**Kick-off: standard-size high torque metal gear servo**

Builders of walking robots and heavy steering models have outgrown the standard-size servo but have no room for a larger one. We will make a position servo that fits the same mount and turns much harder. Expect about 3,000 a year. It is a premium product: torque in this size sells it, and price comes second.

**What it must do**
- Give 75 kg·cm at 8.4 V for a quarter of a second at a time, also when warm from work.
- Hold 7.5 kg on a 20 mm horn for as long as the user likes. The rod pulls from one side.
- Turn 60° in 0.2 s or less, unloaded, at 8.4 V.
- Travel 90° each way from neutral, with at most 1° of free play at the horn.

**What it must fit**
- A bracket bay of 41 × 20.5 mm, open along one long side, with four M4 screws on 48 × 10 mm.
- At most 36 mm below the mounting face, 55 mm high with its shaft, and 62 mm long over the mounting ears.
- The lead leaves below the mounting face at the output end. Its exit may stand out 8 mm there.
- Standard horns: 25-tooth spline, 5.9 mm across, with an M3 centre screw.
- The user's battery, 6.0 to 8.4 V, and the usual 500 to 2,500 µs pulse, through a three-way plug at 2.54 mm pitch.

**What it must stand**
- Outdoor use, with dust and splashing water.
- A 20 N tug on the lead.
- Legs carry their own servos, so no more than 110 g.
- Owners strip output gears. They must be able to change the output shaft and its gear with hand tools, without soldering or opening the electronics.

Processes and suppliers are open. Please come back with a layout, the load figures behind it, and a plain list of what is met, missed or still to be tested.

# The design

### What 75 kg·cm does inside a 20 mm case

75 kg·cm is 7.36 N·m. The lasting load is much smaller: 7.5 kg × 9.81 × 0.020 m = 1.47 N·m. So I size for two cases, a rare stall that nothing may break under and a lasting torque that sets heat and wear.

The bay limits the case to 20 mm wide. With 1 mm walls the output wheel can be 17.6 mm over its tips. Its base radius is 7.75 mm, so a stall puts 7.55 N·m / 7.75 mm = 974 N on its teeth. (7.55 N·m is what the chosen drive gives, below.)

### Finding the ratio

The motor is a coreless one that stands upright beside the electronics, Ø17 × 21 mm, with 20,500 rpm at 8.4 V and 0.86 Ω. With 0.08 Ω for plug, lead, bridge and shunt it draws 8.9 A at stall and gives 35 mN·m. At an assumed efficiency of 0.68, the torque needs 7.36 / (0.035 × 0.68) = 310:1 or more. The speed allows at most 20,500 / 50 rpm = 410:1. I take 317:1. More would load the last teeth further at a stall, and they have nothing to spare unless the current is capped.

| Choice | Alternative | Why it loses |
|---|---|---|
| Four spur stages | Three stages | 6.8:1 each; an 11-tooth pinion of module 0.5 would need a 37 mm wheel |
| A deck between fast and loaded gears | Shafts from the well's floor to the roof | The third shaft's free span grows from 9.6 to 16.0 mm |
| Magnet and angle chip | Potentiometer | Its wiper wears where the servo holds most |
| Milled case | Die casting | Four tools for 3,000 a year, and the seats still need milling |

### Two storeys of gears

| Stage | Teeth | Module | Centres, mm | Wheel face, mm |
|---|---|---|---|---|
| Motor to first | 9:49 | 0.3 | 8.6 | 1.0 |
| First to second | 11:52 | 0.3 | 9.4 | 1.4 |
| Second to third | 9:37 | 0.4 | 9.4 | 3.6 |
| Third to output | 11:33 | 0.5 | 11.4 | 6.3 |

The fast stages lie in a well under the deck, the loaded ones above it. The first and third gears share an axis: the first runs on a Ø1.46 tail of the third shaft. The second and third pinions are cut on their shafts and run in bronze bushes. A stall puts about 650 N on each of the third shaft's bushes, a little over 70 MPa.

The loaded meshes must not bind when bores and hardening run out, so their wheels are hobbed 0.05 mm thin and their pinions only 0.01, which keeps the pinions' tips wide. At the output wheel 0.06 mm on an 8.25 mm radius is 0.42°. All four stages add up to 0.6° at the horn.

With a face of 5.4 mm I estimate 2,600 MPa on the last flanks at stall, about 8% past the handbook limit for case-hardened steel. A larger wheel does not fit, but a wider one does: its face is 5.4 × 1.08² = 6.3 mm, which makes the case 0.9 mm higher. At about 2,410 MPa it only just meets the limit, so repeated stalls must prove it; the lasting torque gives about 1,140 MPa.

### The output shaft and the rod's pull

The weakest section is the Ø5.2 neck for the shaft seal, over the M3 hole. Its section modulus in torsion is 24.5 mm³, so a stall gives 308 MPa of shear, or about 530 MPa equivalent. A rod on the 20 mm horn bends it too, by 378 N × 6 mm / 12.3 mm³ = 185 MPa, which makes about 565 MPa in all. Soft 16MnCr5 yields near 420 MPa, so neck and spline are case-hardened with the wheel, which brings even the core to about 630 MPa. The neck's corners are still drawn sharp and need a radius. Only the thread is kept free of carbon.

Two ball bearings, 14.35 mm apart between their middles, carry the shaft. The tooth force splits into 611 N on the upper one (8 × 16 × 4, rated 710 N static) and 363 N on the lower (6 × 13 × 3.5, rated 440 N). A 19 mm ring would leave 0.5 mm of wall.

The lasting load, pulled at the spline's top, adds 119 N to the upper bearing, about 240 N in all. A full stall on a 20 mm horn pulls with 378 N there. Depending on its direction, that can bring the upper bearing to about 1,220 N or the lower one to about 600 N. Both figures are past the ratings, and such users need an outboard bearing. Can the buyer accept that? If not, bronze bushes must replace both bearings (1,220 N on 8 × 4 mm is 38 MPa). Their friction takes up to 0.5 N·m (0.1 × 1,220 N × 4 mm), so the ratio and the last wheel's face must grow by another 7%.

### Angle, current and heat

A Ø4 × 2 magnet under the output shaft faces the angle chip across 1 mm. Reading the output itself keeps gear play out of the reported angle. The sensor board plugs straight on to the main board.

Four MOSFETs under the main board press on a thermal pad, squeezed from 1.5 to 1.2 mm against the cover. At stall the winding takes 8.9² × 0.86 = 68 W. With 0.5 J/K it goes from 70 to 110 °C in 0.29 s, and from 25 °C in 0.6 s. Copper at 70 °C has about 18% more resistance, so a warm stall gives only 7.55 × 0.94 / 1.09 = 6.5 N·m. At 110 °C the controller folds the current back to 2 A at most, which still gives 1.7 N·m. To give 7.36 N·m right up to there, with a tenth over for friction, the ratio must grow to about 360:1; that takes 8.9 × 7.36 / 7.55 × 1.1 × 317 / 360 = 8.4 A, so a winding of at most (8.4 / 8.4 − 0.08) / 1.33 = 0.69 Ω cold, at the same speed. I must find a motor about 3.3 mm longer for that (13.5 mm of winding × 0.86 / 0.69 = 16.8 mm), with 4 mm of depth to spare, and cap its current where the bench reads 7.36 N·m, for the teeth's sake; it adds weight.

Three cores run from the board through a rubber boot to the plug. A flange behind the end wall takes a tug.

### Three sections, sealed inside the screws

The rooms and joints are ovals about the same two centres, which leaves the corners to the M2 screws, outside the seals. Two rings on the deck's rim seal the upper joint, one on each side of it, each squeezed by a fifth. A gasket seals the lower joint and a ring the shaft. Five shallow grooves run round the middle section.

| Pieces | Material | Process, and what it asks |
|---|---|---|
| Top case, middle case, deck, cover | 6061-T6 | Milled, anodised; in the first three, the seats that set the shafts' centres are cut in one clamping |
| Output gear, wheels, pinions | 16MnCr5 | Turned, hobbed, case-hardened, ground; wheels and pinions separate, so the hob can run out |
| Motor pinion | 42CrMo4 | Turned, hobbed, left unhardened for its press fit |
| Bushes | Phosphor bronze | Turned, reamed |
| Magnet carrier | Brass C360 | Turned |
| Cable boot; cover gasket | NBR; silicone | Moulded |
| Thermal pad | Silicone | Die-cut |
| Boards | FR4 | Etched, placed, reflowed |

Motor, bearings, magnet, O-rings, screws and plug are bought.

### Building it, and changing a stripped gear

1. The sensor board goes into the middle case from below.
2. Motor, lead and main board are soldered together on the bench, then pushed in and screwed down. The cover closes them in.
3. From above come the first gear, the deck with the second gear, the third gear and the output gear.
4. The top case finds the upper bearing first, then the third shaft, then the deck's rim and the second shaft.

To change the output gear, the owner pulls off the horn, takes the servo off its bracket, undoes four screws and lifts the top case. The Ø4.9 magnet carrier passes the lower bearing's 6 mm bore, so the gear comes straight out. The spare has its upper bearing, seal ring, carrier and magnet already fitted. The encoder's zero must then be stored again.

### Verdict against the brief

| Target | Verdict |
|---|---|
| 75 kg·cm | 7.55 N·m by calculation, but only at the start of a stall from cold: 3% is spare, and the winding's heat uses it up within 0.1 s. Dry journals would fall short. To be tested |
| Same, with a rod on a short horn | Missed: either bearing can go past its rating without outboard support |
| A quarter of a second, warm | Missed, from cold too: 0.29 s is allowed from 70 °C, but at 6.5 N·m at most |
| 7.5 kg on 20 mm, lasting | To be tested: 1.7 against 1.47 N·m by calculation, but a hot case lowers the current allowed |
| 60° in 0.2 s | 0.155 s by calculation, 0.176 s at 360:1 and 0.188 s if bushes come too, all without the gears' drag; to be tested |
| 90° each way | Met, by firmware only; there is no mechanical stop |
| Play up to 1° | 0.6° from the teeth, about 0.75° with bearings; to be tested. It could reach 1.2° if the compound in the wheel joints fails |
| Bay, screws, horn | Met in nominal size, with a case of 40 × 20 mm, holes on 48 × 10 mm and a 25-tooth, 5.9 mm spline with M3, but tightly: the 0.5 mm blend at the ears' foot ends right at the edge of the 41 mm bay, and the M4 heads may be at most 7 mm across. That leaves nothing for tolerances, so the blend must shrink before release |
| 36 below, 55 high, 62 long | Met: 32, 49.4 and 55.5 mm. The new motor brings the first two to about 35.3 and 52.7 mm, to be checked once that motor is found |
| Lead exit 8 mm | Met: 5.5 mm |
| Supply, pulse, plug | Met by design, though the torque falls with the voltage. The plug is rated for 3 A lasting and sees 9 A for up to 0.6 s at a stall, or about 8 A for longer with the new motor; to be tested |
| 110 g | About 101 g estimated, over my own 88 g budget, and about 108 g with the longer motor; to be weighed |
| Dust, splash, 20 N tug | To be tested |
| Output gear change | Met for the mechanics, with a spare that has its bearing and magnet fitted; how the owner stores the encoder's zero is still to be settled |
| Price | Not costed |

There is no brake, so a held load drops when the supply is cut. The instructions, still to be written, must say so, and tell users to prop the load first.

The model that follows still has the 21 mm motor, 317:1 and both ball bearings. I hold back its release for the new motor and its ratio, the radius at the neck and the smaller blend at the ears; the bearings wait for the buyer's answer.

design.py (build123d, millimetres) builds the pieces and their assembly, and ends with product, the parts list, where each made piece names the folder of its shop programs. Its other words: bodies: what moves as one, the first standing still; joins: how the copies of a body hold; joints: a tree, each at 0 in the pose drawn; flexible: thin and springy; couples: gears, screws, belts and cables; cables: drawn only; order: each copy with the way it comes from, and how far; show: about six seconds of the product at work; in_place: wound, tied or threaded where it sits; yearly: how many are made in a year; spec: the ratings, loads, sizes and flows of such a product; drives: what moves each axis; tools: tool points with their payload. Part 1 of 2:

FILE: design.py
"""Standard-size 75 kg cm servo: coreless motor, four steel spur stages, magnetic encoder, milled aluminium case.

The case sections, the gear deck and the output gear are drawn at their heights above the bottom face; all else about its own origin.
"""
import math
from collections import namedtuple

from build123d import *

# Case, outside
LENGTH, WIDTH, HEIGHT, CORNER_R = 40, 20, 43.4, 1.5
UPPER_SEAM, SEAM_BREAK = 28, 0.1  # also the upper face of the gear deck
LOWER_SEAM = 11  # at the lower edge of the lowest groove
GROOVES, GROOVE_W, GROOVE_PITCH, GROOVE_DEPTH = 5, 1.5, 3, 0.4
EAR_SPAN, EAR_Z, EAR_T, EAR_R = 55.5, 32, 2.7, 2
MOUNT_X, MOUNT_Y, MOUNT_D, MOUNT_SLOT = 48, 10, 4.5, 2.7  # standard servo mount, for M4
SCREW_X, SCREW_Y = 36, 16
NOTCH_R, NOTCH_DEPTH = 1.8, 2.8
BOSS_D, BOSS_TOP = 13.5, 44.9
ROOT_R = 0.5  # the blend at the foot of ears and boss
TOP_CHAMFER, BOTTOM_CHAMFER = 0.4, 0.2
LEAD_IN, SMALL_LEAD_IN = 0.3, 0.15

# Axes
OUTPUT_X = 10
LAST_CENTRES, INNER_CENTRES, FIRST_CENTRES = 11.4, 9.4, 8.6
MIDDLE_X = OUTPUT_X - LAST_CENTRES  # the first and the third gear
SECOND_X, MOTOR_X = MIDDLE_X - INNER_CENTRES, MIDDLE_X - FIRST_CENTRES
TRAVEL = 90  # each way from neutral, limited by the controller

# Threads: diameter, pitch, tap drill, clearance hole
Thread = namedtuple("Thread", "d pitch core clear")
M1_6, M2, M3 = Thread(1.6, 0.35, 1.25, 1.8), Thread(2, 0.4, 1.6, 2.2), Thread(3, 0.5, 2.5, 3.4)
DRILL_POINT = 140
TAP_RUN_OUT = 2.5  # pitches of drilled hole under each thread
CASE_THREAD, BOARD_THREAD, MOTOR_THREAD, HORN_THREAD = 5.2, 3.8, 3.5, 6  # depths

# Case, inside: rooms and joints are ovals about the same two centres
OVAL_CENTRES = 20
REGISTER_R, GEAR_ROOM_R, CEILING = 9, 8.5, 38.8  # the gear deck lies in a register of both sections, and so aligns them
BUSH_POST_D, BUSH_POST_Z, HOLLOW_X, HOLLOW_TOP, HOLLOW_R = 7, 32.1, -5, 42.2, 2.1
WELL_R, SECOND_FLOOR, FIRST_FLOOR = 7.95, 24, 22.8  # the well under the deck holds the two fast stages
JOINT_PLAY = 0.03  # a side, off the spigot; also over the deck's rim
REBATE_R, REBATE_Z = 9.4, 9.3
SPIGOT_R, SPIGOT_Z = REBATE_R - JOINT_PLAY, 10
GASKET_T, GASKET_W = 0.9, 0.7  # free; squeezed to 0.7
TUB_R, LEDGE_R, LEDGE_Z, FLOOR, POCKET_FLOOR = 8.65, 7.8, 2.5, 1, 0.8
BAY_R, BAY_X0, BAY_X1, BAY_CORNER_R, BAY_TOP = 8.5, 1.4, 17, 2.7, 22
POST_D, POST_X, POST_Y = 3.6, -0.6, 6
SENSOR_ROOM_X0, SENSOR_ROOM_W, SENSOR_SCREW_X, SENSOR_SCREW_Y = 6.3, 7.4, 4.5, 5.7

# Gear deck
DECK_PLAY = 0.02  # a side
DECK_R, DECK_Z, RIM_INNER_R, RIM_TOP = REGISTER_R - DECK_PLAY, 26, 7.95, 30
CASE_RING_CORD, RING_GROOVE_R, RING_GROOVE_W, RING_GROOVES = 0.6, 8.52, 0.8, (26.6, 28.6)  # a ring on each side of the seam, squeezed by a fifth
BUSH_BOSS_D, BEARING_BOSS_R, BEARING_BOSS_Z, WHEEL_RELIEF_R, WHEEL_RELIEF_Z = 8.4, 7.7, 23.7, 7.7, 24.6

# Motor
MOTOR_D, MOTOR_L, MOTOR_FACE, MOTOR_BORE = 17, 21, 22.2, 17.1
PILOT_D, PILOT_H = 6, 0.5
MOTOR_SHAFT_D, MOTOR_SHAFT_TOP, MOTOR_PINION_BORE = 1.5, 24.1, 1.45  # the pinion is pressed over a knurl
MOTOR_SCREW_Y, MOTOR_SINK_D = 5.5, 3.6
TAB_REACH, TAB_W, TAB_T, TAB_Y = 11.2, 1.6, 0.2, 1.9  # solder tabs at the side of the brush cap
BASKET_D, BASKET_WALL, BASKET_TOP, BASKET_L, BASKET_GAP = 14.6, 0.4, -4, 13.5, 0.2  # the coreless winding, under the front face

Bush = namedtuple("Bush", "bore d length")
PIN_BUSH, THIRD_BUSH = Bush(3, 4.5, 2), Bush(3.5, 5, 3.2)
BUSH_PRESS = 0.025  # pressed flush into reamed seats on a sizing mandrel, which keeps the bore
REAM_PAST, REAM_STOCK, REAM_ROOM = 0.1, 0.1, 0.5  # a blind seat: deeper than its bush; a side, and depth, of the pilot hole under it
JOURNAL_PLAY, JOURNAL_R = 0.02, 0.2
END_PLAY, BEARING_END_PLAY = 0.15, 0.1  # from the sizes, with no shims
COLLAR_D, COLLAR_H = 4.8, 0.2  # the third gear's thrust faces
FOOT_D, FOOT_H, NEST_D = 2.8, 0.45, 3  # the first gear's foot stands in a nest, which holds it until the tail enters
TAIL_BORE, TAIL_L = 1.5, 3  # the first gear runs on the third's tail
TAIL_D = TAIL_BORE - 0.04  # quench and press take 0.01 off the bore, which isn't honed, as the shop grinds none under 3

# Gears, 20 degree involute: module, teeth, profile shift, tip diameter, thinning for backlash, lower face, width
# The hobs begin at module 0.3, so the first stages are coarser than usual
Gear = namedtuple("Gear", "module teeth shift tip thinning z width")
PRESSURE_ANGLE, TOOTH_CHAMFER = 20, 0.2
LOADED_WHEEL_THINNING = 0.05  # the last two stages take their backlash mostly off the wheels, so the pinions keep their tip lands
MOTOR_PINION = Gear(0.3, 9, 0.6, 3.58, 0.02, 22.8, 1.3)
FIRST_WHEEL = Gear(0.3, 49, -0.92, 14.75, 0.02, 23, 1)
FIRST_PINION = Gear(0.3, 11, 0.8, 4.28, 0.02, FIRST_WHEEL.z, DECK_Z - END_PLAY - FIRST_WHEEL.z)
SECOND_WHEEL = Gear(0.3, 52, -0.97, 15.6, 0.02, 24.3, 1.4)
SECOND_PINION = Gear(0.4, 9, 0.75, 4.84, 0.01, UPPER_SEAM, BUSH_POST_Z - END_PLAY - UPPER_SEAM)
THIRD_WHEEL = Gear(0.4, 37, -0.215, 15.45, LOADED_WHEEL_THINNING, 28.2, 3.6)
NEST_FLOOR, BUSH_BOSS_TOP = FIRST_WHEEL.z - FOOT_H, DECK_Z + THIRD_BUSH.length
THIRD_PINION = Gear(0.5, 11, 0.75, 7.1, 0.01, BUSH_BOSS_TOP + COLLAR_H, CEILING - END_PLAY - 2 * COLLAR_H - BUSH_BOSS_TOP)
OUTPUT_WHEEL = Gear(0.5, 33, 0.145, 17.6, LOADED_WHEEL_THINNING, 32.1, 6.3)
RECESS_D, RECESS_H = 9, THIRD_PINION.z - THIRD_WHEEL.z  # under the third wheel, over the bush's boss
# The first and third pinions are turned down at one end and pressed, teeth and all, into their broached wheels; the second shaft has a square
Stub = namedtuple("Stub", "d pilot length")
FIRST_STUB, THIRD_STUB = Stub(3.8, 3.1, FIRST_WHEEL.width), Stub(6.2, 5.1, THIRD_WHEEL.width - RECESS_H)
SQUARE = Stub(PIN_BUSH.bore - JOURNAL_PLAY, 2.4, SECOND_WHEEL.width)  # its corners are ground with the journal; the pilot is the hole's width
STUB_PRESS, FLANK_PLAY = 0.02, 0.02  # the ground tips centre the wheel; the flanks have room for the quench, which retaining compound fills
MOUTH_OVER, MOUTH_ANGLE = 0.2, 120  # each wheel's hole is countersunk wider than its stub

# Output shaft
SPLINE_TEETH, SPLINE_D, SPLINE_ROOT_D = 25, 5.9, 5.3  # standard 25-tooth servo spline of 90 degree vees, with M3 for the horn
SPLINE_Z, SPLINE_TOP, SPLINE_CHAMFER, HORN_SINK_D = 44.7, 49.4, 0.45, 3.9
Bearing = namedtuple("Bearing", "bore outer width z ball balls")
UPPER_BEARING = Bearing(8, 16, 4, 38.6, 2.2, 10)  # 618/8, static rating 710 N
LOWER_BEARING = Bearing(6, 13, 3.5, 24.5, 2, 8)  # 618/6, static rating 440 N
UPPER_SEAT_FLOOR = UPPER_BEARING.z + UPPER_BEARING.width + BEARING_END_PLAY
UPPER_RELIEF_D, LOWER_RELIEF_D, SEAT_RELIEF_H = 13, 11, 0.2  # the seats' floors touch the outer rings only
UPPER_SHOULDER_D, LOWER_SHOULDER_D, SHOULDER_R, SHAFT_END = 9.4, 6.8, 0.5, 24.3
GRIND_RELIEF_W, GRIND_RELIEF_DEPTH = 0.6, 0.1
SHAFT_D, NECK_D, NECK_Z, SHAFT_RING_CORD, SEAL_BORE, SEAL_TOP, SHAFT_HOLE = 6, 5.2, 43.4, 0.8, 6.5, 44.45, 6.1

# Boards
VOLTS = 8.4
BOARD_T, BOARD_GAP, MAIN_BOARD_R, MAIN_BOARD_X0, MAIN_BOARD_Z = 1, 0.3, 8.3, -2.9, 2.8
MAIN_BOARD_TOP = MAIN_BOARD_Z + BOARD_T
LEAD_PAD_X, LEAD_PAD_PITCH, LEAD_HOLE = 12, 2.2, 1.2
HEADER_X, HEADER_Y, HEADER_PITCH, HEADER_HOLE = 11, 5.45, 2.54, 1  # pin header and socket of 2.54 pitch, from board to board
HEADER_PIN, HEADER_PIN_L, HEADER_TAIL, CONTACT_GRIP = 0.64, 6, 3, 0.02
SOCKET_H, SOCKET_MOUTH, SOCKET_TAIL = 8.5, 1.6, 1.7  # its tails are clipped
SENSOR_Z = MAIN_BOARD_TOP + SOCKET_H + HEADER_PITCH
SENSOR_TOP, SENSOR_BOARD_X1 = SENSOR_Z + BOARD_T, 15.6
FET_SIDE, FET_H, FET_X, FET_PITCH = 3.3, 0.8, 3.9, 3.9  # PowerDI3333, four in a row
PAD_W, PAD_L, PAD_R, PAD_T, PAD_PLAY = 4.5, 15, 1.6, 1.5, 0.1  # the pad is squeezed to 1.2

# Encoder
SENSOR_CHIP_H, AIR_GAP = 1.75, 1.01
MAGNET_D, MAGNET_H, MAGNET_Z = 4, 2, SENSOR_TOP + SENSOR_CHIP_H + AIR_GAP
CARRIER_D, CARRIER_H, CARRIER_HOLE = 4.9, SHAFT_END - MAGNET_Z, 7  # the carrier passes through the lower bearing, so the output gear is changed from above
STEM_HOLE, STEM_HOLE_DEPTH, STEM_L, GLUE_GAP = 3.5, 14, 3, 0.05  # drilled on to lighten the shaft

# Lead
LEAD_Z, CORE_D = 13, 1.5
BOOT_FLANGE_W, BOOT_FLANGE_H, BOOT_FLANGE_T = 8, 7, 1.2
BOOT_ROOT_W, BOOT_ROOT_H, BOOT_TIP_W, BOOT_TIP_H, BOOT_L, BOOT_R = 7.2, 6.2, 6.2, 5, 5.5, 0.6
BOOT_SLOT_W, BOOT_SLOT_H, BOOT_LIP = 6.6, 2 * (LEAD_Z - LOWER_SEAM), 1  # the slot opens toward the cover, and a flange of that height and thickness lies behind it
BOOT_TIGHT, BOOT_CORE_D, BOOT_SLIT = 0.4, 1.3, 0.6  # the cover squeezes the neck by a tenth, and so clamps the lead, which is also bonded in
PLUG_X, PLUG_Z, PLUG_LEAN = 27.3, 19.5, 9
PLUG_L, PLUG_W, PLUG_T, PLUG_REAR_L, PLUG_REAR_T, PLUG_PITCH = 14.4, 7.9, 2.5, 5, 2.9, 2.54  # JR servo plug
CONTACT_SIDE, CONTACT_L, CONTACT_Z = 1.7, 11.5, 2
TIE_X, TIE_Z, TIE_LEAN, TIE_SKEW, TIE_H, TIE_W, TIE_D = 55, 19, 10, 20, 10.2, 6, 0.8

BOTTOM = (Align.CENTER, Align.CENTER, Align.MIN)
TOP = (Align.CENTER, Align.CENTER, Align.MAX)
CASE_SCREWS = [(i * SCREW_X / 2, j * SCREW_Y / 2) for i in (-1, 1) for j in (-1, 1)]
MOTOR_SCREWS = [(MOTOR_X, j * MOTOR_SCREW_Y) for j in (-1, 1)]
SENSOR_SCREWS = [(SENSOR_SCREW_X, j * SENSOR_SCREW_Y) for j in (-1, 1)]
POSTS = [(POST_X, j * POST_Y) for j in (-1, 1)]
BUSHES = [(SECOND_X, PIN_BUSH), (MIDDLE_X, THIRD_BUSH)]
LEAD_PADS = [(LEAD_PAD_X, j * LEAD_PAD_PITCH) for j in (-1, 0, 1)]  # signal, supply, ground
HEADER_PINS = [(HEADER_X + i * HEADER_PITCH, HEADER_Y) for i in (-1, 0, 1)]  # ground, angle, supply
HIGH_FETS, LOW_FETS = ([(FET_X, j * k * FET_PITCH / 2) for j in (-1, 1)] for k in (3, 1))


def level(z, down=False):
    """A plane at that height. Holes are sunk into it from above, or from below if it looks down."""
    return Plane((0, 0, z), x_dir=(1, 0, 0), z_dir=(0, 0, -1 if down else 1))


def oval(radius):
    with BuildSketch() as sketch:
        SlotCenterToCenter(OVAL_CENTRES, 2 * radius)
    return sketch.sketch


def case_outline(inset=0):
    with BuildSketch() as sketch:
        RectangleRounded(LENGTH - 2 * inset, WIDTH - 2 * inset, CORNER_R - inset)
    return sketch.sketch


def notched_outline():
    """The case's outline with a notch for a screw head at each corner."""
    with BuildSketch() as sketch:
        Rectangle(LENGTH, WIDTH)
        with GridLocations(LENGTH, WIDTH, 2, 2):
            RectangleRounded(LENGTH - SCREW_X + 2 * NOTCH_R, WIDTH - SCREW_Y + 2 * NOTCH_R, NOTCH_R, mode=Mode.SUBTRACT)
    return sketch.sketch


def ear_outline():
    with BuildSketch() as sketch:
        RectangleRounded(EAR_SPAN, WIDTH, EAR_R)
        with GridLocations(MOUNT_X, MOUNT_Y, 2, 2):
            Circle(MOUNT_D / 2, mode=Mode.SUBTRACT)
        with GridLocations(EAR_SPAN, MOUNT_Y, 2, 2):
            Rectangle(EAR_SPAN - MOUNT_X, MOUNT_SLOT, mode=Mode.SUBTRACT)
    return sketch.sketch


def gear_room():
    """Wider round the output wheel; elsewhere it leaves a shoulder over the deck's rim."""
    with BuildSketch() as sketch:
        add(oval(GEAR_ROOM_R))
        with Locations((OUTPUT_X, 0)):
            Circle(REGISTER_R)
    return sketch.sketch


def hollow_outline():
    """Lightens the roof round the bush's post, and leaves a rib behind it."""
    with BuildSketch() as sketch:
        add(oval(GEAR_ROOM_R))
        with Locations((HOLLOW_X, 0)):
            Rectangle(LENGTH, WIDTH, align=(Align.MAX, Align.CENTER), mode=Mode.INTERSECT)
        SlotCenterToCenter(-2 * SECOND_X, BUSH_POST_D, mode=Mode.SUBTRACT)
        fillet(sketch.vertices().group_by(Axis.X)[-1], HOLLOW_R)
    return sketch.sketch


def well_outline(x):
    """From the gear on that axis to the output."""
    with BuildSketch() as sketch:
        with Locations(((x + OUTPUT_X) / 2, 0)):
            SlotCenterToCenter(OUTPUT_X - x, 2 * WELL_R)
    return sketch.sketch


def bay_outline(x0=BAY_X0, width=WIDTH):
    """The room for the electronics, beside the motor. Above the sensor board it leaves two ledges that carry it."""
    with BuildSketch() as sketch:
        add(oval(BAY_R))
        with Locations(((x0 + BAY_X1) / 2, 0)):
            Rectangle(BAY_X1 - x0, width, mode=Mode.INTERSECT)
        fillet([v for v in sketch.vertices() if abs(v.X - OUTPUT_X) > 1], BAY_CORNER_R)
    return sketch.sketch


def drilled_depth(thread, depth):
    return depth + TAP_RUN_OUT * thread.pitch


def drill_cone(d):
    return d / 2 / math.tan(math.radians(DRILL_POINT / 2))


def tapped_hole(thread, depth):
    """What tap drill and tap take away, from z = 0 down."""
    core = drilled_depth(thread, depth)
    with BuildPart() as hole:
        with BuildSketch(Plane.XZ):
            Polygon((0, 0), (0, -core - drill_cone(thread.core)), (thread.core / 2, -core), (thread.core / 2, -depth), (thread.d / 2, -depth), (thread.d / 2, 0), align=None)
        revolve(axis=Axis.Z)
    return hole.part


def seat(d, depth, lead=LEAD_IN):
    """A flat-bottomed bore with its lead-in, at the current locations."""
    Cylinder(d / 2, depth, align=TOP, mode=Mode.SUBTRACT)
    Cone(d / 2, d / 2 + lead, lead, align=TOP, mode=Mode.SUBTRACT)


def blind_bush_seat(bush):
    seat(bush.d, bush.length + REAM_PAST)
    Hole(bush.d / 2 - REAM_STOCK, bush.length + REAM_PAST + REAM_ROOM)


def edges_at(part, z):
    return part.edges().filter_by(lambda e: abs(e.bounding_box().min.Z - z) < 1e-4 and e.bounding_box().size.Z < 1e-4)


def rounds(part, d):
    return part.edges().filter_by(GeomType.CIRCLE).filter_by(lambda e: abs(e.radius - d / 2) < 1e-4).sort_by(Axis.Z)


def root_d(gear):
    return gear.module * (gear.teeth - 2.5 + 2 * gear.shift)


def base_r(gear):
    return gear.module * gear.teeth / 2 * math.cos(math.radians(PRESSURE_ANGLE))


def on_flank(gear, r, side):
    """The point at that radius on one side of the tooth on +x. Under the base circle the flank is radial."""
    alpha, roll = math.radians(PRESSURE_ANGLE), math.acos(min(base_r(gear) / r, 1))
    half = (math.pi / 2 + 2 * gear.shift * math.tan(alpha) - gear.thinning / gear.module) / gear.teeth + math.tan(alpha) - alpha - math.tan(roll) + roll
    return Vector(r * math.cos(half), side * r * math.sin(half))


def gear_outline(gear):
    """Involute teeth, one of them on +x."""
    base, root_r, tip_r = base_r(gear), root_d(gear) / 2, gear.tip / 2
    with BuildSketch() as tooth:
        with BuildLine():
            for side in (-1, 1):
                Spline([on_flank(gear, base + (tip_r - base) * (k / 5) ** 2, side) for k in range(6)])
            ThreePointArc(on_flank(gear, tip_r, -1), (tip_r, 0), on_flank(gear, tip_r, 1))
            Polyline(*[on_flank(gear, r, side) for r, side in ((base, -1), (root_r - gear.module, -1), (root_r - gear.module, 1), (base, 1))])
        make_face()
    with BuildSketch() as sketch:
        Circle(root_r)
        with PolarLocations(0, gear.teeth):
            add(tooth.sketch)
    return sketch.sketch


def broach_teeth(pinion, stub):
    """The pinion's own teeth, free on their flanks and tight on their tips."""
    return pinion._replace(thinning=pinion.thinning - 2 * FLANK_PLAY, tip=stub.d - STUB_PRESS)


def splined_hole(pinion, stub):
    with BuildSketch() as sketch:
        add(gear_outline(broach_teeth(pinion, stub)))
        Circle(stub.pilot / 2)
    return sketch.sketch


def square_flats():
    with BuildSketch() as sketch:
        Rectangle(SQUARE.pilot - 2 * FLANK_PLAY, SQUARE.pilot - 2 * FLANK_PLAY)
    return sketch.sketch


def square_hole():
    with BuildSketch() as sketch:
        Rectangle(SQUARE.pilot, SQUARE.pilot)
        Circle((SQUARE.d - STUB_PRESS) / 2, mode=Mode.INTERSECT)
    return sketch.sketch


def make_top_case():
    with BuildPart() as case:
        # Body and ears, with a fillet where they meet
        extrude(level(UPPER_SEAM) * case_outline(), HEIGHT - NOTCH_DEPTH - UPPER_SEAM)
        with Locations((0, 0, EAR_Z)):
            Box(EAR_SPAN + 2, WIDTH + 2, EAR_T, align=BOTTOM)
        roots = (edges_at(case, EAR_Z) + edges_at(case, EAR_Z + EAR_T)).filter_by(lambda e: abs(e.center().X) < LENGTH / 2 + 0.1 and abs(e.center().Y) < WIDTH / 2 + 0.1)
        fillet(roots, ROOT_R)
        extrude(ear_outline(), HEIGHT, mode=Mode.INTERSECT)
        # Notched top and shaft boss
        extrude(level(HEIGHT - NOTCH_DEPTH) * notched_outline(), NOTCH_DEPTH)
        chamfer(edges_at(case, HEIGHT), TOP_CHAMFER)
        with Locations((OUTPUT_X, 0, HEIGHT)):
            Cylinder(BOSS_D / 2, BOSS_TOP - HEIGHT, align=BOTTOM)
        chamfer(edges_at(case, BOSS_TOP), TOP_CHAMFER)
        fillet(rounds(case, BOSS_D)[0], ROOT_R)
        # Register for the deck, gear room, and the post for the second gear's bush
        extrude(level(UPPER_SEAM) * oval(REGISTER_R), RIM_TOP + JOINT_PLAY - UPPER_SEAM, mode=Mode.SUBTRACT)
        chamfer(case.faces().sort_by(Axis.Z)[0].inner_wires()[0].edges(), LEAD_IN)
        chamfer(case.faces().sort_by(Axis.Z)[0].outer_wire().edges(), SEAM_BREAK)
        extrude(level(UPPER_SEAM) * gear_room(), CEILING - UPPER_SEAM, mode=Mode.SUBTRACT)
        extrude(level(CEILING) * hollow_outline(), HOLLOW_TOP - CEILING, mode=Mode.SUBTRACT)
        with Locations((SECOND_X, 0, BUSH_POST_Z)):
            Cylinder(BUSH_POST_D / 2, CEILING - BUSH_POST_Z, align=BOTTOM)
        # Bush seats, bearing seat and seal room
        for (x, bush), z in zip(BUSHES, (BUSH_POST_Z, CEILING)):
            with Locations(level(z, down=True)), Locations((x, 0)):
                blind_bush_seat(bush)
        bearing_depth = UPPER_SEAT_FLOOR - CEILING
        with Locations(level(CEILING, down=True)), Locations((OUTPUT_X, 0)):
            seat(UPPER_BEARING.outer, bearing_depth)
            Hole(UPPER_RELIEF_D / 2, bearing_depth + SEAT_RELIEF_H)
            Hole(SHAFT_HOLE / 2)
        with Locations(level(UPPER_SEAT_FLOOR + SEAT_RELIEF_H, down=True)), Locations((OUTPUT_X, 0)):
            seat(SEAL_BORE, SEAL_TOP - UPPER_SEAT_FLOOR - SEAT_RELIEF_H, SMALL_LEAD_IN)
        with Locations(*CASE_SCREWS):
            Hole(M2.clear / 2)
    return case.part


def make_gear_deck():
    with BuildPart() as deck:
        # Plate and rim, with a ring's groove for each case section
        extrude(level(DECK_Z) * oval(DECK_R), RIM_TOP - DECK_Z)
        chamfer(edges_at(deck, RIM_TOP), SMALL_LEAD_IN)
        extrude(level(UPPER_SEAM) * oval(RIM_INNER_R), RIM_TOP - UPPER_SEAM, mode=Mode.SUBTRACT)
        with BuildSketch(*[level(z) for z in RING_GROOVES]):
            add(oval(DECK_R + 1))
            add(oval(RING_GROOVE_R), mode=Mode.SUBTRACT)
        extrude(amount=RING_GROOVE_W, mode=Mode.SUBTRACT)
        # Bosses for the third gear's bush and, cut back for the first wheel, for the bearing
        with Locations((MIDDLE_X, 0, UPPER_SEAM)):
            Cylinder(BUSH_BOSS_D / 2, BUSH_BOSS_TOP - UPPER_SEAM, align=BOTTOM)
        with Locations((OUTPUT_X, 0, DECK_Z)):
            Cylinder(BEARING_BOSS_R, DECK_Z - BEARING_BOSS_Z, align=TOP)
        with Locations((MIDDLE_X, 0, WHEEL_RELIEF_Z)):
            Cylinder(WHEEL_RELIEF_R, WHEEL_RELIEF_Z - BEARING_BOSS_Z, align=TOP, mode=Mode.SUBTRACT)
        # Seats
        for x, bush in BUSHES:
            with Locations((x, 0, DECK_Z + bush.length)):
                seat(bush.d, bush.length)
        with Locations((OUTPUT_X, 0, UPPER_SEAM)):
            seat(LOWER_BEARING.outer, LOWER_BEARING.width)
            Hole(LOWER_RELIEF_D / 2)
    return deck.part


def make_middle_case():
    with BuildPart() as case:
        # Body with its cooling grooves
        extrude(level(LOWER_SEAM) * case_outline(), UPPER_SEAM - LOWER_SEAM)
        chamfer(edges_at(case, UPPER_SEAM), SEAM_BREAK)
        with BuildSketch(*[level(LOWER_SEAM + k * GROOVE_PITCH) for k in range(GROOVES)]):
            Rectangle(LENGTH + 2, WIDTH + 2)
            add(case_outline(GROOVE_DEPTH), mode=Mode.SUBTRACT)
        extrude(amount=GROOVE_W, mode=Mode.SUBTRACT)
        # Register for the deck, the well under it, and the first gear's nest
        extrude(level(DECK_Z) * oval(REGISTER_R), UPPER_SEAM - DECK_Z, mode=Mode.SUBTRACT)
        chamfer(case.faces().sort_by(Axis.Z)[-1].inner_wires()[0].edges(), LEAD_IN)
        for x, floor in ((SECOND_X, SECOND_FLOOR), (MIDDLE_X, FIRST_FLOOR)):
            extrude(level(floor) * well_outline(x), DECK_Z - floor, mode=Mode.SUBTRACT)
        with Locations((MIDDLE_X, 0, FIRST_FLOOR)):
            Hole(NEST_D / 2, FIRST_FLOOR - NEST_FLOOR)
        # Spigot for the bottom cover and posts for the main board
        extrude(level(SPIGOT_Z) * oval(SPIGOT_R), LOWER_SEAM - SPIGOT_Z)
        chamfer(edges_at(case, SPIGOT_Z), SMALL_LEAD_IN)
        with Locations(level(MAIN_BOARD_TOP)), Locations(*POSTS):
            Cylinder(POST_D / 2, SPIGOT_Z - MAIN_BOARD_TOP, align=BOTTOM)
        # Motor pocket, pilot hole and countersunk screw holes
        with Locations(level(SPIGOT_Z, down=True)), Locations((MOTOR_X, 0)):
            seat(MOTOR_BORE, MOTOR_FACE - SPIGOT_Z, SMALL_LEAD_IN)
        with Locations(level(MOTOR_FACE, down=True)), Locations((MOTOR_X, 0)):
            seat(PILOT_D, SECOND_FLOOR - MOTOR_FACE, SMALL_LEAD_IN)
        with Locations(level(SECOND_FLOOR)), Locations(*MOTOR_SCREWS):
            seat(M1_6.clear, SECOND_FLOOR - MOTOR_FACE, (MOTOR_SINK_D - M1_6.clear) / 2)
        # Electronics bay, with the magnet carrier's hole in its roof
        extrude(level(SPIGOT_Z) * bay_outline(), SENSOR_TOP - SPIGOT_Z, mode=Mode.SUBTRACT)
        for room in (bay_outline(x0=SENSOR_ROOM_X0), bay_outline(width=SENSOR_ROOM_W)):
            extrude(level(SENSOR_TOP) * room, BAY_TOP - SENSOR_TOP, mode=Mode.SUBTRACT)
        with Locations((OUTPUT_X, 0, FIRST_FLOOR)):
            Cylinder(CARRIER_HOLE / 2, FIRST_FLOOR - BAY_TOP, align=TOP, mode=Mode.SUBTRACT)
        # Tapped holes
        for face, places, thread, depth in (
            (level(UPPER_SEAM), CASE_SCREWS, M2, CASE_THREAD),
            (level(LOWER_SEAM, down=True), CASE_SCREWS, M2, CASE_THREAD),
            (level(SENSOR_TOP, down=True), SENSOR_SCREWS, M1_6, BOARD_THREAD),
            (level(MAIN_BOARD_TOP, down=True), POSTS, M1_6, BOARD_THREAD),
        ):
            with Locations(face), Locations(*places):
                add(tapped_hole(thread, depth), mode=Mode.SUBTRACT)
        # Slot for the cable boot
        with Locations((BAY_X1, 0, SPIGOT_Z)):
            Box(2 * (LENGTH / 2 - BAY_X1), BOOT_SLOT_W, LOWER_SEAM + BOOT_SLOT_H - SPIGOT_Z, align=BOTTOM, mode=Mode.SUBTRACT)
    return case.part


def make_bottom_cover():
    with BuildPart() as cover:
        extrude(notched_outline(), NOTCH_DEPTH)
        chamfer(edges_at(cover, 0), BOTTOM_CHAMFER)
        extrude(level(NOTCH_DEPTH) * case_outline(), LOWER_SEAM - NOTCH_DEPTH)
        # Rebate for gasket and spigot, room for the motor, ledge behind the board
        for radius, floor in ((REBATE_R, REBATE_Z), (TUB_R, LEDGE_Z), (LEDGE_R, FLOOR)):
            extrude(level(floor) * oval(radius), LOWER_SEAM - floor, mode=Mode.SUBTRACT)
        # The motor's end passes the ledge on one side only, so the cover fits one way; a pocket keeps the thermal pad
        with BuildSketch(level(POCKET_FLOOR)):
            with Locations((MOTOR_X, 0)):
                Circle(TUB_R)
            with Locations((FET_X, 0)):
                add(pad_outline(PAD_PLAY))
        extrude(amount=LEDGE_Z - POCKET_FLOOR, mode=Mode.SUBTRACT)
        with Locations(*CASE_SCREWS):
            Hole(M2.clear / 2)
    return cover.part


def output_profile():
    """Half section of the output gear's shaft, from its lower end up: radius, height."""
    lower_r, upper_r, c = LOWER_BEARING.bore / 2, UPPER_BEARING.bore / 2, SMALL_LEAD_IN
    lower_top, upper_top, wheel_top = (part.z + part.width for part in (LOWER_BEARING, UPPER_BEARING, OUTPUT_WHEEL))
    w, depth = GRIND_RELIEF_W, GRIND_RELIEF_DEPTH
    return [
        (lower_r - LEAD_IN, SHAFT_END), (lower_r, SHAFT_END + LEAD_IN),
        (lower_r, lower_top - w), (lower_r - depth, lower_top - w), (lower_r - depth, lower_top),
        (LOWER_SHOULDER_D / 2, lower_top), (LOWER_SHOULDER_D / 2, wheel_top),
        (UPPER_SHOULDER_D / 2, wheel_top), (UPPER_SHOULDER_D / 2, UPPER_BEARING.z),
        (upper_r - depth, UPPER_BEARING.z), (upper_r - depth, UPPER_BEARING.z + w), (upper_r, UPPER_BEARING.z + w),
        (upper_r, upper_top - LEAD_IN), (upper_r - LEAD_IN, upper_top),
        (SHAFT_D / 2, upper_top), (SHAFT_D / 2, NECK_Z - c), (SHAFT_D / 2 - c, NECK_Z),
        (NECK_D / 2, NECK_Z), (NECK_D / 2, SPLINE_Z),
        (SPLINE_D / 2, SPLINE_Z), (SPLINE_D / 2, SPLINE_TOP - SPLINE_CHAMFER), (SPLINE_D / 2 - SPLINE_CHAMFER, SPLINE_TOP),
    ]


def make_output_gear():
    with BuildPart() as gear:
        with BuildSketch(Plane.XZ):
            Polygon((0, SHAFT_END), *output_profile(), (0, SPLINE_TOP), align=None)
        revolve(axis=Axis.Z)
        extrude(level(OUTPUT_WHEEL.z) * gear_outline(OUTPUT_WHEEL), OUTPUT_WHEEL.width)
        fillet([e for e in edges_at(gear, OUTPUT_WHEEL.z) if e.is_closed], SHOULDER_R)
        with BuildSketch(level(SPLINE_Z)), PolarLocations(SPLINE_ROOT_D / 2, SPLINE_TEETH):
            Polygon((0, 0), (0.32, -0.32), (0.32, 0.32), align=None)
        extrude(amount=SPLINE_TOP - SPLINE_Z, mode=Mode.SUBTRACT)
        with Locations((0, 0, SPLINE_TOP)):
            add(tapped_hole(M3, HORN_THREAD), mode=Mode.SUBTRACT)
            seat(M3.d, 1, (HORN_SINK_D - M3.d) / 2)
        with Locations(level(SHAFT_END, down=True)):  # takes the magnet carrier
            seat(STEM_HOLE, STEM_HOLE_DEPTH, SMALL_LEAD_IN)
            with Locations((0, 0, -STEM_HOLE_DEPTH)):
                Cone(0, STEM_HOLE / 2, drill_cone(STEM_HOLE), align=TOP, mode=Mode.SUBTRACT)
    return gear.part


def pinion_blank(pinion, stub=None):
    """Half section of a pinion's toothed length, from its lower face up, with both ends chamfered: radius, height."""
    r, c = pinion.tip / 2, TOOTH_CHAMFER
    lower_end = [(stub.d / 2 - c, 0), (stub.d / 2, c), (stub.d / 2, stub.length), (r, stub.length)] if stub else [(r - c, 0), (r, c)]
    return [*lower_end, (r, pinion.width - c), (r - c, pinion.width)]


def pinion_teeth(pinion, stub=None):
    with BuildPart() as part:
        with BuildSketch(Plane.XZ):
            Polygon((0, 0), *pinion_blank(pinion, stub), (0, pinion.width), align=None)
        revolve(axis=Axis.Z)
        extrude(gear_outline(pinion._replace(tip=pinion.tip + 0.02)), pinion.width, mode=Mode.INTERSECT)
    return part.part


def wheel_with_hole(wheel, hole, stub):
    """The pinion enters from above, through the countersink."""
    mouth_r = (stub.d + MOUTH_OVER) / 2
    with BuildPart() as part:
        extrude(gear_outline(wheel), wheel.width)
        extrude(hole, wheel.width, mode=Mode.SUBTRACT)
        with Locations((0, 0, wheel.width)):
            Cone(0, mouth_r, mouth_r / math.tan(math.radians(MOUTH_ANGLE / 2)), align=TOP, mode=Mode.SUBTRACT)
    return part.part


def make_motor_pinion():
    with BuildPart() as pinion:
        extrude(gear_outline(MOTOR_PINION), MOTOR_PINION.width)
        Hole(MOTOR_PINION_BORE / 2)
    return pinion.part


def make_first_wheel():
    return wheel_with_hole(FIRST_WHEEL, splined_hole(FIRST_PINION, FIRST_STUB), FIRST_STUB)


def make_first_pinion():
    with BuildPart() as pinion:
        add(pinion_teeth(FIRST_PINION, FIRST_STUB))
        Cylinder(FOOT_D / 2, FOOT_H, align=TOP)
        chamfer(rounds(pinion, FOOT_D)[0], SMALL_LEAD_IN)
        with Locations((0, 0, FIRST_PINION.width)):
            seat(TAIL_BORE, FIRST_PINION.width + FOOT_H, JOURNAL_R)
    return pinion.part


def make_second_wheel():
    return wheel_with_hole(SECOND_WHEEL, square_hole(), SQUARE)


def make_second_pinion():
    """Under its lower journal, the square takes the wheel."""
    end = SECOND_WHEEL.z - SECOND_PINION.z
    with BuildPart() as pinion:
        with Locations((0, 0, end)):
            Cylinder(SQUARE.d / 2, SECOND_PINION.width + PIN_BUSH.length - end, align=BOTTOM)
        chamfer(rounds(pinion, SQUARE.d), LEAD_IN)
        with BuildSketch(level(end)):
            Circle(SQUARE.d)
            add(square_flats(), mode=Mode.SUBTRACT)
        extrude(amount=SQUARE.length, mode=Mode.SUBTRACT)
        add(pinion_teeth(SECOND_PINION))
    return pinion.part


def make_third_wheel():
    with BuildPart() as wheel:
        add(wheel_with_hole(THIRD_WHEEL, splined_hole(THIRD_PINION, THIRD_STUB), THIRD_STUB))
        Cylinder(RECESS_D / 2, RECESS_H, align=BOTTOM, mode=Mode.SUBTRACT)
    return wheel.part


def make_third_pinion():
    """A collar and a journal at each end of the teeth, and the tail under the lower one."""
    journal, end = THIRD_BUSH.bore - JOURNAL_PLAY, COLLAR_H + THIRD_BUSH.length
    with BuildPart() as pinion:
        with Locations((0, 0, THIRD_PINION.width / 2)):
            Cylinder(COLLAR_D / 2, THIRD_PINION.width + 2 * COLLAR_H)
            Cylinder(journal / 2, THIRD_PINION.width + 2 * end)
        with Locations((0, 0, -end)):
            Cylinder(TAIL_D / 2, TAIL_L, align=TOP)
        fillet([*rounds(pinion, journal)[1:3], rounds(pinion, TAIL_D)[1]], JOURNAL_R)
        chamfer([rounds(pinion, TAIL_D)[0], rounds(pinion, journal)[0], rounds(pinion, journal)[-1]], LEAD_IN)
        add(pinion_teeth(THIRD_PINION, THIRD_STUB))
    return pinion.part


def plain_bush(bush):
    """Its lower end goes into the seat."""
    with BuildPart() as part:
        Cylinder((bush.d + BUSH_PRESS) / 2, bush.length, align=BOTTOM)
        chamfer(edges_at(part, 0), LEAD_IN)
        with Locations((0, 0, bush.length)):
            seat(bush.bore, bush.length, JOURNAL_R)
    return part.part


def make_pin_bush():
    return plain_bush(PIN_BUSH)


def make_third_bush():
    return plain_bush(THIRD_BUSH)


def make_magnet_carrier():
    with BuildPart() as carrier:
        Cylinder(CARRIER_D / 2, CARRIER_H, align=BOTTOM)
        Cylinder((STEM_HOLE - GLUE_GAP) / 2, CARRIER_H + STEM_L, align=BOTTOM)
        chamfer(edges_at(carrier, CARRIER_H + STEM_L), LEAD_IN)
        with Locations(level(0, down=True)):
            seat(MAGNET_D + GLUE_GAP, MAGNET_H, SMALL_LEAD_IN)
    return carrier.part


def make_cable_boot():
    """Along x; the back of its flange, at x = 0, lies on the end wall."""
    wall = LENGTH / 2 - BAY_X1
    with BuildPart() as boot:
        with BuildSketch(Plane.YZ):
            RectangleRounded(BOOT_FLANGE_W, BOOT_FLANGE_H, BOOT_R)
        extrude(amount=BOOT_FLANGE_T)
        with BuildSketch(Plane.YZ.offset(BOOT_FLANGE_T)):
            RectangleRounded(BOOT_ROOT_W, BOOT_ROOT_H, BOOT_R)
        with BuildSketch(Plane.YZ.offset(BOOT_L)):
            RectangleRounded(BOOT_TIP_W, BOOT_TIP_H, BOOT_R)
        loft()
        # Neck in the slot, the flange behind the wall, and the foot that closes the spigot over the gasket
        with BuildSketch(Plane.YZ):
            Rectangle(BOOT_SLOT_W + BOOT_TIGHT, BOOT_SLOT_H + BOOT_TIGHT)
        extrude(amount=-wall)
        with BuildSketch(Plane.YZ.offset(-wall)):
            RectangleRounded(BOOT_SLOT_W + 2 * BOOT_LIP, BOOT_SLOT_H + 2 * BOOT_LIP, BOOT_R)
        extrude(amount=-BOOT_LIP)
        with BuildSketch(level(SPIGOT_Z - LEAD_Z)):
            Rectangle(wall, BOOT_SLOT_W + BOOT_TIGHT, align=(Align.MAX, Align.CENTER))
            with Locations((-LENGTH / 2, 0)):
                add(oval(SPIGOT_R), mode=Mode.INTERSECT)
        extrude(amount=LOWER_SEAM - SPIGOT_Z)
        extrude(lead_passage(), LENGTH, both=True, mode=Mode.SUBTRACT)
    return boot.part


def lead_passage():
    with BuildSketch(Plane.YZ) as sketch:
        with GridLocations(CORE_D, 0, 3, 1):
            Circle(BOOT_CORE_D / 2)
        Rectangle(2 * CORE_D, BOOT_SLIT)
    return sketch.sketch


def make_cover_gasket():
    with BuildPart() as gasket:
        extrude(oval(TUB_R + GASKET_W), GASKET_T)
        extrude(oval(TUB_R), GASKET_T, mode=Mode.SUBTRACT)
    return gasket.part


def pad_outline(play=0):
    with BuildSketch() as sketch:
        RectangleRounded(PAD_W + 2 * play, PAD_L + 2 * play, PAD_R + play)
    return sketch.sketch


def make_thermal_pad():
    with BuildPart() as pad:
        extrude(pad_outline(), PAD_T)
    return pad.part


def main_board_outline():
    """It lies beside the motor's brush cap, and reaches round it to the posts."""
    with BuildSketch() as sketch:
        add(oval(MAIN_BOARD_R))
        with Locations((MAIN_BOARD_X0, 0)):
            Rectangle(LENGTH, WIDTH, align=(Align.MIN, Align.CENTER), mode=Mode.INTERSECT)
        with Locations((MOTOR_X, 0)):
            Circle(MOTOR_D / 2 + BOARD_GAP, mode=Mode.SUBTRACT)
    return sketch.sketch


def sensor_board_outline():
    """The bay's walls locate it; it stops short of the boot."""
    with BuildSketch() as sketch:
        offset(bay_outline(), -BOARD_GAP)
        with Locations((SENSOR_BOARD_X1, 0)):
            Rectangle(LENGTH, WIDTH, align=(Align.MAX, Align.CENTER), mode=Mode.INTERSECT)
    return sketch.sketch


def bare_board(outline, *holes):
    with BuildPart() as board:
        extrude(outline, BOARD_T)
        for places, d in holes:
            with Locations(*places):
                Hole(d / 2, BOARD_T)
    return board.part


def make_main_board():
    return bare_board(main_board_outline(), (POSTS, M1_6.clear), (LEAD_PADS, LEAD_HOLE), (HEADER_PINS, HEADER_HOLE))


def make_sensor_board():
    return bare_board(sensor_board_outline(), (SENSOR_SCREWS, M1_6.clear), (HEADER_PINS, HEADER_HOLE))


# Bought parts


def basket(gap=0):
    """The winding and its commutator disc, or with a gap their room round the fixed magnet."""
    with BuildPart() as part:
        with Locations((0, 0, BASKET_TOP + gap)):
            Cylinder(BASKET_D / 2 + gap, BASKET_L + 2 * gap, align=TOP)
            Hole(BASKET_D / 2 - BASKET_WALL - gap, BASKET_L - 2 * BASKET_WALL)
    return part.part


def make_motor_can():
    """Can, magnet and brush cap; the front face is z = 0."""
    with BuildPart() as can:
        Cylinder(MOTOR_D / 2, MOTOR_L, align=TOP)
        chamfer(can.edges().filter_by(GeomType.CIRCLE), LEAD_IN)
        Cylinder(PILOT_D / 2, PILOT_H, align=BOTTOM)
        with Locations((TAB_REACH / 2, 0, MAIN_BOARD_Z - MOTOR_FACE)), GridLocations(0, 2 * TAB_Y, 1, 2):
            Box(TAB_REACH, TAB_W, TAB_T, align=TOP)
        with GridLocations(0, 2 * MOTOR_SCREW_Y, 1, 2):
            Hole(M1_6.d / 2, MOTOR_THREAD)
        Hole(MOTOR_SHAFT_D / 2 + 0.02, MOTOR_L - 1)
        add(basket(BASKET_GAP), mode=Mode.SUBTRACT)
    return can.part


def make_motor_rotor():
    with BuildPart() as rotor:
        with Locations((0, 0, 1 - MOTOR_L)):
            Cylinder(MOTOR_SHAFT_D / 2, MOTOR_L - 1 + MOTOR_SHAFT_TOP - MOTOR_FACE, align=BOTTOM)
        chamfer(rotor.edges().sort_by(Axis.Z)[-1], SMALL_LEAD_IN)
        add(basket())
    return rotor.part


def bearing_ring(bearing, outer):
    balls_r = (bearing.bore + bearing.outer) / 4
    r0, r1 = (balls_r + 0.35 * bearing.ball, bearing.outer / 2) if outer else (bearing.bore / 2, balls_r - 0.35 * bearing.ball)
    with BuildPart() as ring:
        with BuildSketch(Plane.XZ) as section:
            with Locations(((r0 + r1) / 2, bearing.width / 2)):
                Rectangle(r1 - r0, bearing.width)
            chamfer(section.vertices(), 0.1)
            with Locations((balls_r, bearing.width / 2)):
                Circle(bearing.ball / 2 + 0.01, mode=Mode.SUBTRACT)
        revolve(axis=Axis.Z)
    return ring.part


def bearing_balls(bearing):
    balls_r = (bearing.bore + bearing.outer) / 4
    with BuildPart() as balls:
        with BuildSketch(Plane.XZ), Locations((balls_r, bearing.width / 2)):
            Rectangle(bearing.ball / 3, bearing.ball / 5)  # the cage
        revolve(axis=Axis.Z)
        with Locations((0, 0, bearing.width / 2)), PolarLocations(balls_r, bearing.balls):
            Sphere(bearing.ball / 2)
    return balls.part


def make_upper_outer_ring():
    return bearing_ring(UPPER_BEARING, outer=True)


def make_upper_inner_ring():
    return bearing_ring(UPPER_BEARING, outer=False)


def make_upper_balls():
    return bearing_balls(UPPER_BEARING)


def make_lower_outer_ring():
    return bearing_ring(LOWER_BEARING, outer=True)


def make_lower_inner_ring():
    return bearing_ring(LOWER_BEARING, outer=False)


def make_lower_balls():
    return bearing_balls(LOWER_BEARING)


def make_magnet():
    with BuildPart() as magnet:
        Cylinder(MAGNET_D / 2, MAGNET_H, align=BOTTOM)
        chamfer(magnet.edges().filter_by(GeomType.CIRCLE), SMALL_LEAD_IN)
    return magnet.part


def make_case_ring():
    """As it lies, stretched, in its groove."""
    radius = RING_GROOVE_R + CASE_RING_CORD / 2
    with BuildPart() as ring:
        with BuildSketch(Plane.YZ), Locations((radius, 0)):
            Circle(CASE_RING_CORD / 2)
        sweep(path=oval(radius).wire())
    return ring.part

def make_shaft_ring():
    with BuildPart() as ring:
        Torus((NECK_D + SHAFT_RING_CORD) / 2, SHAFT_RING_CORD / 2)
    return ring.part


def cross_recess(head_d):
    with BuildSketch() as sketch:
        with PolarLocations(0, 2, angular_range=180):
            Rectangle(head_d / 2, head_d / 8)
    return sketch.sketch


def screw(thread, length, head_d, head_h, key=None):
    """With a hexagon socket for that key, or else a cross recess in a pan head."""
    depth = 0.55 * head_h
    with BuildPart() as part:
        Cylinder(head_d / 2, head_h, align=BOTTOM)
        fillet(edges_at(part, head_h), 0.2 if key else head_h / 2)
        Cylinder(thread.d / 2, length, align=TOP)
        chamfer(edges_at(part, -length), 0.2)
        with BuildSketch(level(head_h)):
            if key:
                RegularPolygon(key / 2, 6, major_radius=False)
            else:
                add(cross_recess(head_d))
        extrude(amount=-depth, mode=Mode.SUBTRACT)
        if key:  # the socket has a countersunk mouth and a conical floor
            with Locations((0, 0, head_h)):
                Cone(0, 0.6 * key, 0.6 * key, align=TOP, mode=Mode.SUBTRACT)
            with Locations((0, 0, head_h - depth)):
                Cone(0, 0.45 * key, drill_cone(key), align=TOP, mode=Mode.SUBTRACT)
    return part.part


TOP_SCREW_L, BOTTOM_SCREW_L, SMALL_HEAD_D = 16, 12, 3.3
SHORT_SCREW_L, SUNK_HEAD_D, SUNK_HEAD_H = 4, 3, 1


def make_top_screw():
    return screw(M2, TOP_SCREW_L, SMALL_HEAD_D, 2, key=1.5)


def make_bottom_screw():
    return screw(M2, BOTTOM_SCREW_L, SMALL_HEAD_D, 2, key=1.5)


def make_motor_screw():
    """Countersunk; the head's face is z = 0."""
    with BuildPart() as part:
        Cylinder(SUNK_HEAD_D / 2, SUNK_HEAD_H, align=TOP)
        chamfer(edges_at(part, -SUNK_HEAD_H), (SUNK_HEAD_D - M1_6.d) / 2)
        Cylinder(M1_6.d / 2, SHORT_SCREW_L, align=TOP)
        chamfer(edges_at(part, -SHORT_SCREW_L), 0.2)
        extrude(cross_recess(SUNK_HEAD_D), -0.7 * SUNK_HEAD_H, mode=Mode.SUBTRACT)
    return part.part


def make_board_screw():
    return screw(M1_6, SHORT_SCREW_L, 3.2, 1.3)


def make_mosfet():
    with BuildPart() as fet:
        Box(FET_SIDE, FET_SIDE, FET_H, align=BOTTOM)
    return fet.part


def make_sensor_socket():
    """It stands on z = 0; a funnel leads each pin to its contact."""
    contact = HEADER_PIN - CONTACT_GRIP
    with BuildPart() as socket:
        Box(3 * HEADER_PITCH, HEADER_PITCH, SOCKET_H, align=BOTTOM)
        with GridLocations(HEADER_PITCH, 0, 3, 1):
            Box(HEADER_PIN, HEADER_PIN / 2, SOCKET_TAIL, align=TOP)
        with BuildSketch(level(SOCKET_H)), GridLocations(HEADER_PITCH, 0, 3, 1):
            Rectangle(SOCKET_MOUTH, SOCKET_MOUTH)
        extrude(amount=(contact - SOCKET_MOUTH) / 2, taper=45, mode=Mode.SUBTRACT)
        with Locations((0, 0, SOCKET_H)), GridLocations(HEADER_PITCH, 0, 3, 1):
            Box(contact, contact, HEADER_PIN_L + 0.5, align=TOP, mode=Mode.SUBTRACT)
    return socket.part


def make_sensor_plug():
    """It hangs under z = 0, with its tails through the board."""
    with BuildPart() as plug:
        with Locations((0, 0, HEADER_TAIL)), GridLocations(HEADER_PITCH, 0, 3, 1):
            Box(HEADER_PIN, HEADER_PIN, HEADER_TAIL + HEADER_PITCH + HEADER_PIN_L, align=TOP)
        chamfer(plug.edges().group_by(Axis.Z)[0], SMALL_LEAD_IN)
        Box(3 * HEADER_PITCH, HEADER_PITCH, HEADER_PITCH, align=TOP)
    return plug.part


def make_plug_housing():
    """The cores enter at z = 0; two bevelled edges key it."""
    with BuildPart() as plug:
        Box(PLUG_T, PLUG_W, PLUG_L, align=BOTTOM)
        chamfer(plug.edges().filter_by(Axis.Z).group_by(Axis.X)[-1], 0.5)
        Box(PLUG_REAR_T, PLUG_W, PLUG_REAR_L, align=BOTTOM)
        with GridLocations(0, PLUG_PITCH, 1, 3):
            Box(CONTACT_SIDE, CONTACT_SIDE, CONTACT_Z + CONTACT_L, align=BOTTOM, mode=Mode.SUBTRACT)
            Box(1, 1, PLUG_L, align=BOTTOM, mode=Mode.SUBTRACT)  # the pins' way in
            with Locations((-PLUG_T / 2, 0, PLUG_REAR_L + 3)):
                Box(PLUG_T / 2, 1.4, 3, align=BOTTOM, mode=Mode.SUBTRACT)  # latch windows
    return plug.part


def make_plug_contact():
    with BuildPart() as contact:
        Box(CONTACT_SIDE, CONTACT_SIDE, CONTACT_L, align=BOTTOM)
        with Locations((0, 0, CONTACT_L)):
            Box(0.64, 0.64, CONTACT_L / 2, align=TOP, mode=Mode.SUBTRACT)
    return contact.part


def make_twist_tie():
    with BuildSketch(Plane.YZ) as loop:
        SlotOverall(TIE_H, TIE_W, rotation=90)
    path = loop.sketch.wire()
    with BuildPart() as tie:
        with BuildSketch(Plane(path @ 0, z_dir=path % 0)):
            Circle(TIE_D / 2)
        sweep(path=path)
    return tie.part


def meshing_angle(wheel, wheel_angle, pinion, toward):
    """How the pinion is turned to mesh with a wheel that is turned by wheel_angle; it lies from the wheel in the direction toward."""
    return (toward + 180 + (180 - wheel.teeth * (wheel_angle - toward)) / pinion.teeth) % (360 / pinion.teeth)


THIRD_ANGLE = meshing_angle(OUTPUT_WHEEL, 0, THIRD_PINION, 180)
SECOND_ANGLE = meshing_angle(THIRD_WHEEL, THIRD_ANGLE, SECOND_PINION, 180)
FIRST_ANGLE = meshing_angle(SECOND_WHEEL, SECOND_ANGLE, FIRST_PINION, 0)
MOTOR_ANGLE = meshing_angle(FIRST_WHEEL, FIRST_ANGLE, MOTOR_PINION, 180)
FLIPPED = (180, 0, 0)
PLUG_PLACE = Location((PLUG_X, 0, PLUG_Z), (0, PLUG_LEAN, 0))

if __name__ == "__main__":
    pin_bush, third_bush, case_ring, fet, contact = make_pin_bush(), make_third_bush(), make_case_ring(), make_mosfet(), make_plug_contact()
    top_screw, bottom_screw, motor_screw, board_screw = make_top_screw(), make_bottom_screw(), make_motor_screw(), make_board_screw()
    assembly = Compound(children=[
        Location((0, 0, 0)) * make_middle_case(),  # Middle case-1
        Location((0, 0, 0)) * make_gear_deck(),  # Gear deck-1
        Location((0, 0, 0)) * make_top_case(),  # Top case-1
        Location((0, 0, 0)) * make_bottom_cover(),  # Bottom cover-1
        *[Location((x, y, HEIGHT - NOTCH_DEPTH)) * top_screw for x, y in CASE_SCREWS],  # Top screw
        *[Location((x, y, NOTCH_DEPTH), FLIPPED) * bottom_screw for x, y in CASE_SCREWS],  # Bottom screw
        *[Location((0, 0, z + RING_GROOVE_W / 2)) * case_ring for z in RING_GROOVES],  # Case ring
        Location((0, 0, REBATE_Z)) * make_cover_gasket(),  # Cover gasket-1
        Location((MOTOR_X, 0, MOTOR_FACE)) * make_motor_can(),  # Motor can-1
        Location((MOTOR_X, 0, MOTOR_FACE)) * make_motor_rotor(),  # Motor rotor-1
        *[Location((x, y, SECOND_FLOOR)) * motor_screw for x, y in MOTOR_SCREWS],  # Motor screw
        Location((MOTOR_X, 0, MOTOR_PINION.z), (0, 0, MOTOR_ANGLE)) * make_motor_pinion(),  # Motor pinion-1
        Location((SECOND_X, 0, DECK_Z)) * pin_bush,  # Pin bush-1
        Location((SECOND_X, 0, BUSH_POST_Z + PIN_BUSH.length), FLIPPED) * pin_bush,  # Pin bush-2
        Location((MIDDLE_X, 0, DECK_Z)) * third_bush,  # Third bush-1
        Location((MIDDLE_X, 0, CEILING + THIRD_BUSH.length), FLIPPED) * third_bush,  # Third bush-2
        Location((MIDDLE_X, 0, FIRST_WHEEL.z), (0, 0, FIRST_ANGLE)) * make_first_wheel(),  # First wheel-1
        Location((MIDDLE_X, 0, FIRST_PINION.z), (0, 0, FIRST_ANGLE)) * make_first_pinion(),  # First pinion-1
        Location((SECOND_X, 0, SECOND_WHEEL.z), (0, 0, SECOND_ANGLE)) * make_second_wheel(),  # Second wheel-1
        Location((SECOND_X, 0, SECOND_PINION.z), (0, 0, SECOND_ANGLE)) * make_second_pinion(),  # Second pinion-1
        Location((MIDDLE_X, 0, THIRD_WHEEL.z), (0, 0, THIRD_ANGLE)) * make_third_wheel(),  # Third wheel-1
        Location((MIDDLE_X, 0, THIRD_PINION.z), (0, 0, THIRD_ANGLE)) * make_third_pinion(),  # Third pinion-1
        Location((OUTPUT_X, 0, 0)) * make_output_gear(),  # Output gear-1
        Location((OUTPUT_X, 0, LOWER_BEARING.z)) * make_lower_outer_ring(),  # Lower bearing outer ring-1
        Location((OUTPUT_X, 0, LOWER_BEARING.z)) * make_lower_balls(),  # Lower bearing balls-1
        Location((OUTPUT_X, 0, LOWER_BEARING.z)) * make_lower_inner_ring(),  # Lower bearing inner ring-1
        Location((OUTPUT_X, 0, UPPER_BEARING.z)) * make_upper_outer_ring(),  # Upper bearing outer ring-1
        Location((OUTPUT_X, 0, UPPER_BEARING.z)) * make_upper_balls(),  # Upper bearing balls-1
        Location((OUTPUT_X, 0, UPPER_BEARING.z)) * make_upper_inner_ring(),  # Upper bearing inner ring-1
        Location((OUTPUT_X, 0, SEAL_TOP - SHAFT_RING_CORD / 2)) * make_shaft_ring(),  # Shaft ring-1
        Location((OUTPUT_X, 0, MAGNET_Z)) * make_magnet_carrier(),  # Magnet carrier-1
        Location((OUTPUT_X, 0, MAGNET_Z)) * make_magnet(),  # Encoder magnet-1
        Location((0, 0, SENSOR_Z)) * make_sensor_board(),  # Sensor board-1
        *[Location((x, y, SENSOR_Z), FLIPPED) * board_screw for x, y in SENSOR_SCREWS],  # Sensor screw
        Location((0, 0, MAIN_BOARD_Z)) * make_main_board(),  # Main board-1
        *[Location((x, y, MAIN_BOARD_Z), FLIPPED) * board_screw for x, y in POSTS],  # Board screw
        *[Location((x, y, MAIN_BOARD_Z - FET_H)) * fet for x, y in HIGH_FETS],  # High-side MOSFET
        *[Location((x, y, MAIN_BOARD_Z - FET_H)) * fet for x, y in LOW_FETS],  # Low-side MOSFET
        Location((FET_X, 0, POCKET_FLOOR)) * make_thermal_pad(),  # Thermal pad-1
        Location((HEADER_X, HEADER_Y, MAIN_BOARD_TOP)) * make_sensor_socket(),  # Sensor socket-1
        Location((HEADER_X, HEADER_Y, SENSOR_Z)) * make_sensor_plug(),  # Sensor plug-1
        Location((LENGTH / 2, 0, LEAD_Z)) * make_cable_boot(),  # Cable boot-1
        PLUG_PLACE * make_plug_housing(),  # Plug housing-1
        *[PLUG_PLACE * Location((0, j * PLUG_PITCH, CONTACT_Z)) * contact for j in (-1, 0, 1)],  # Plug contact
        Location((TIE_X, 0, TIE_Z), (0, -TIE_LEAN, TIE_SKEW)) * make_twist_tie(),  # Twist tie-1
    ])

HANK = [
    (31.5, 11.7), (37.5, 11.1), (43.5, 11.7), (49.5, 13.2), (55, 15), (62.5, 16.2), (70.5, 14.5), (77.5, 15), (82.5, 22), (77.5, 29), (69.5, 28), (61.5, 24.1), (54, 22.5), (47, 21.8),
    (39.5, 21.9), (34.2, 20.8), (32.2, 17.6), (34.4, 14.7), (40.5, 14.3), (47.5, 15.9), (54.7, 18), (62.5, 19.2), (70.5, 17.7), (76.2, 17.9), (79.3, 22), (76.2, 26), (70.3, 24.9),
    (62, 21.1), (54.4, 19.5), (47.5, 17.5), (40.5, 15.9), (35.4, 16), (33.8, 17.7), (35.4, 19.6), (39.5, 20.3), (47, 20.2), (54.2, 21), (61.8, 22.6), (70, 26.5), (77, 27.5),
    (81, 22), (77, 16.5), (70.5, 16.1), (62.5, 17.7), (54.9, 16.5), (48, 14.4), (41.5, 12.9), (35.5, 12.7), (30.5, 14),
]
RIBBON_Y, RIBBON_Z = 1.45, 0.4
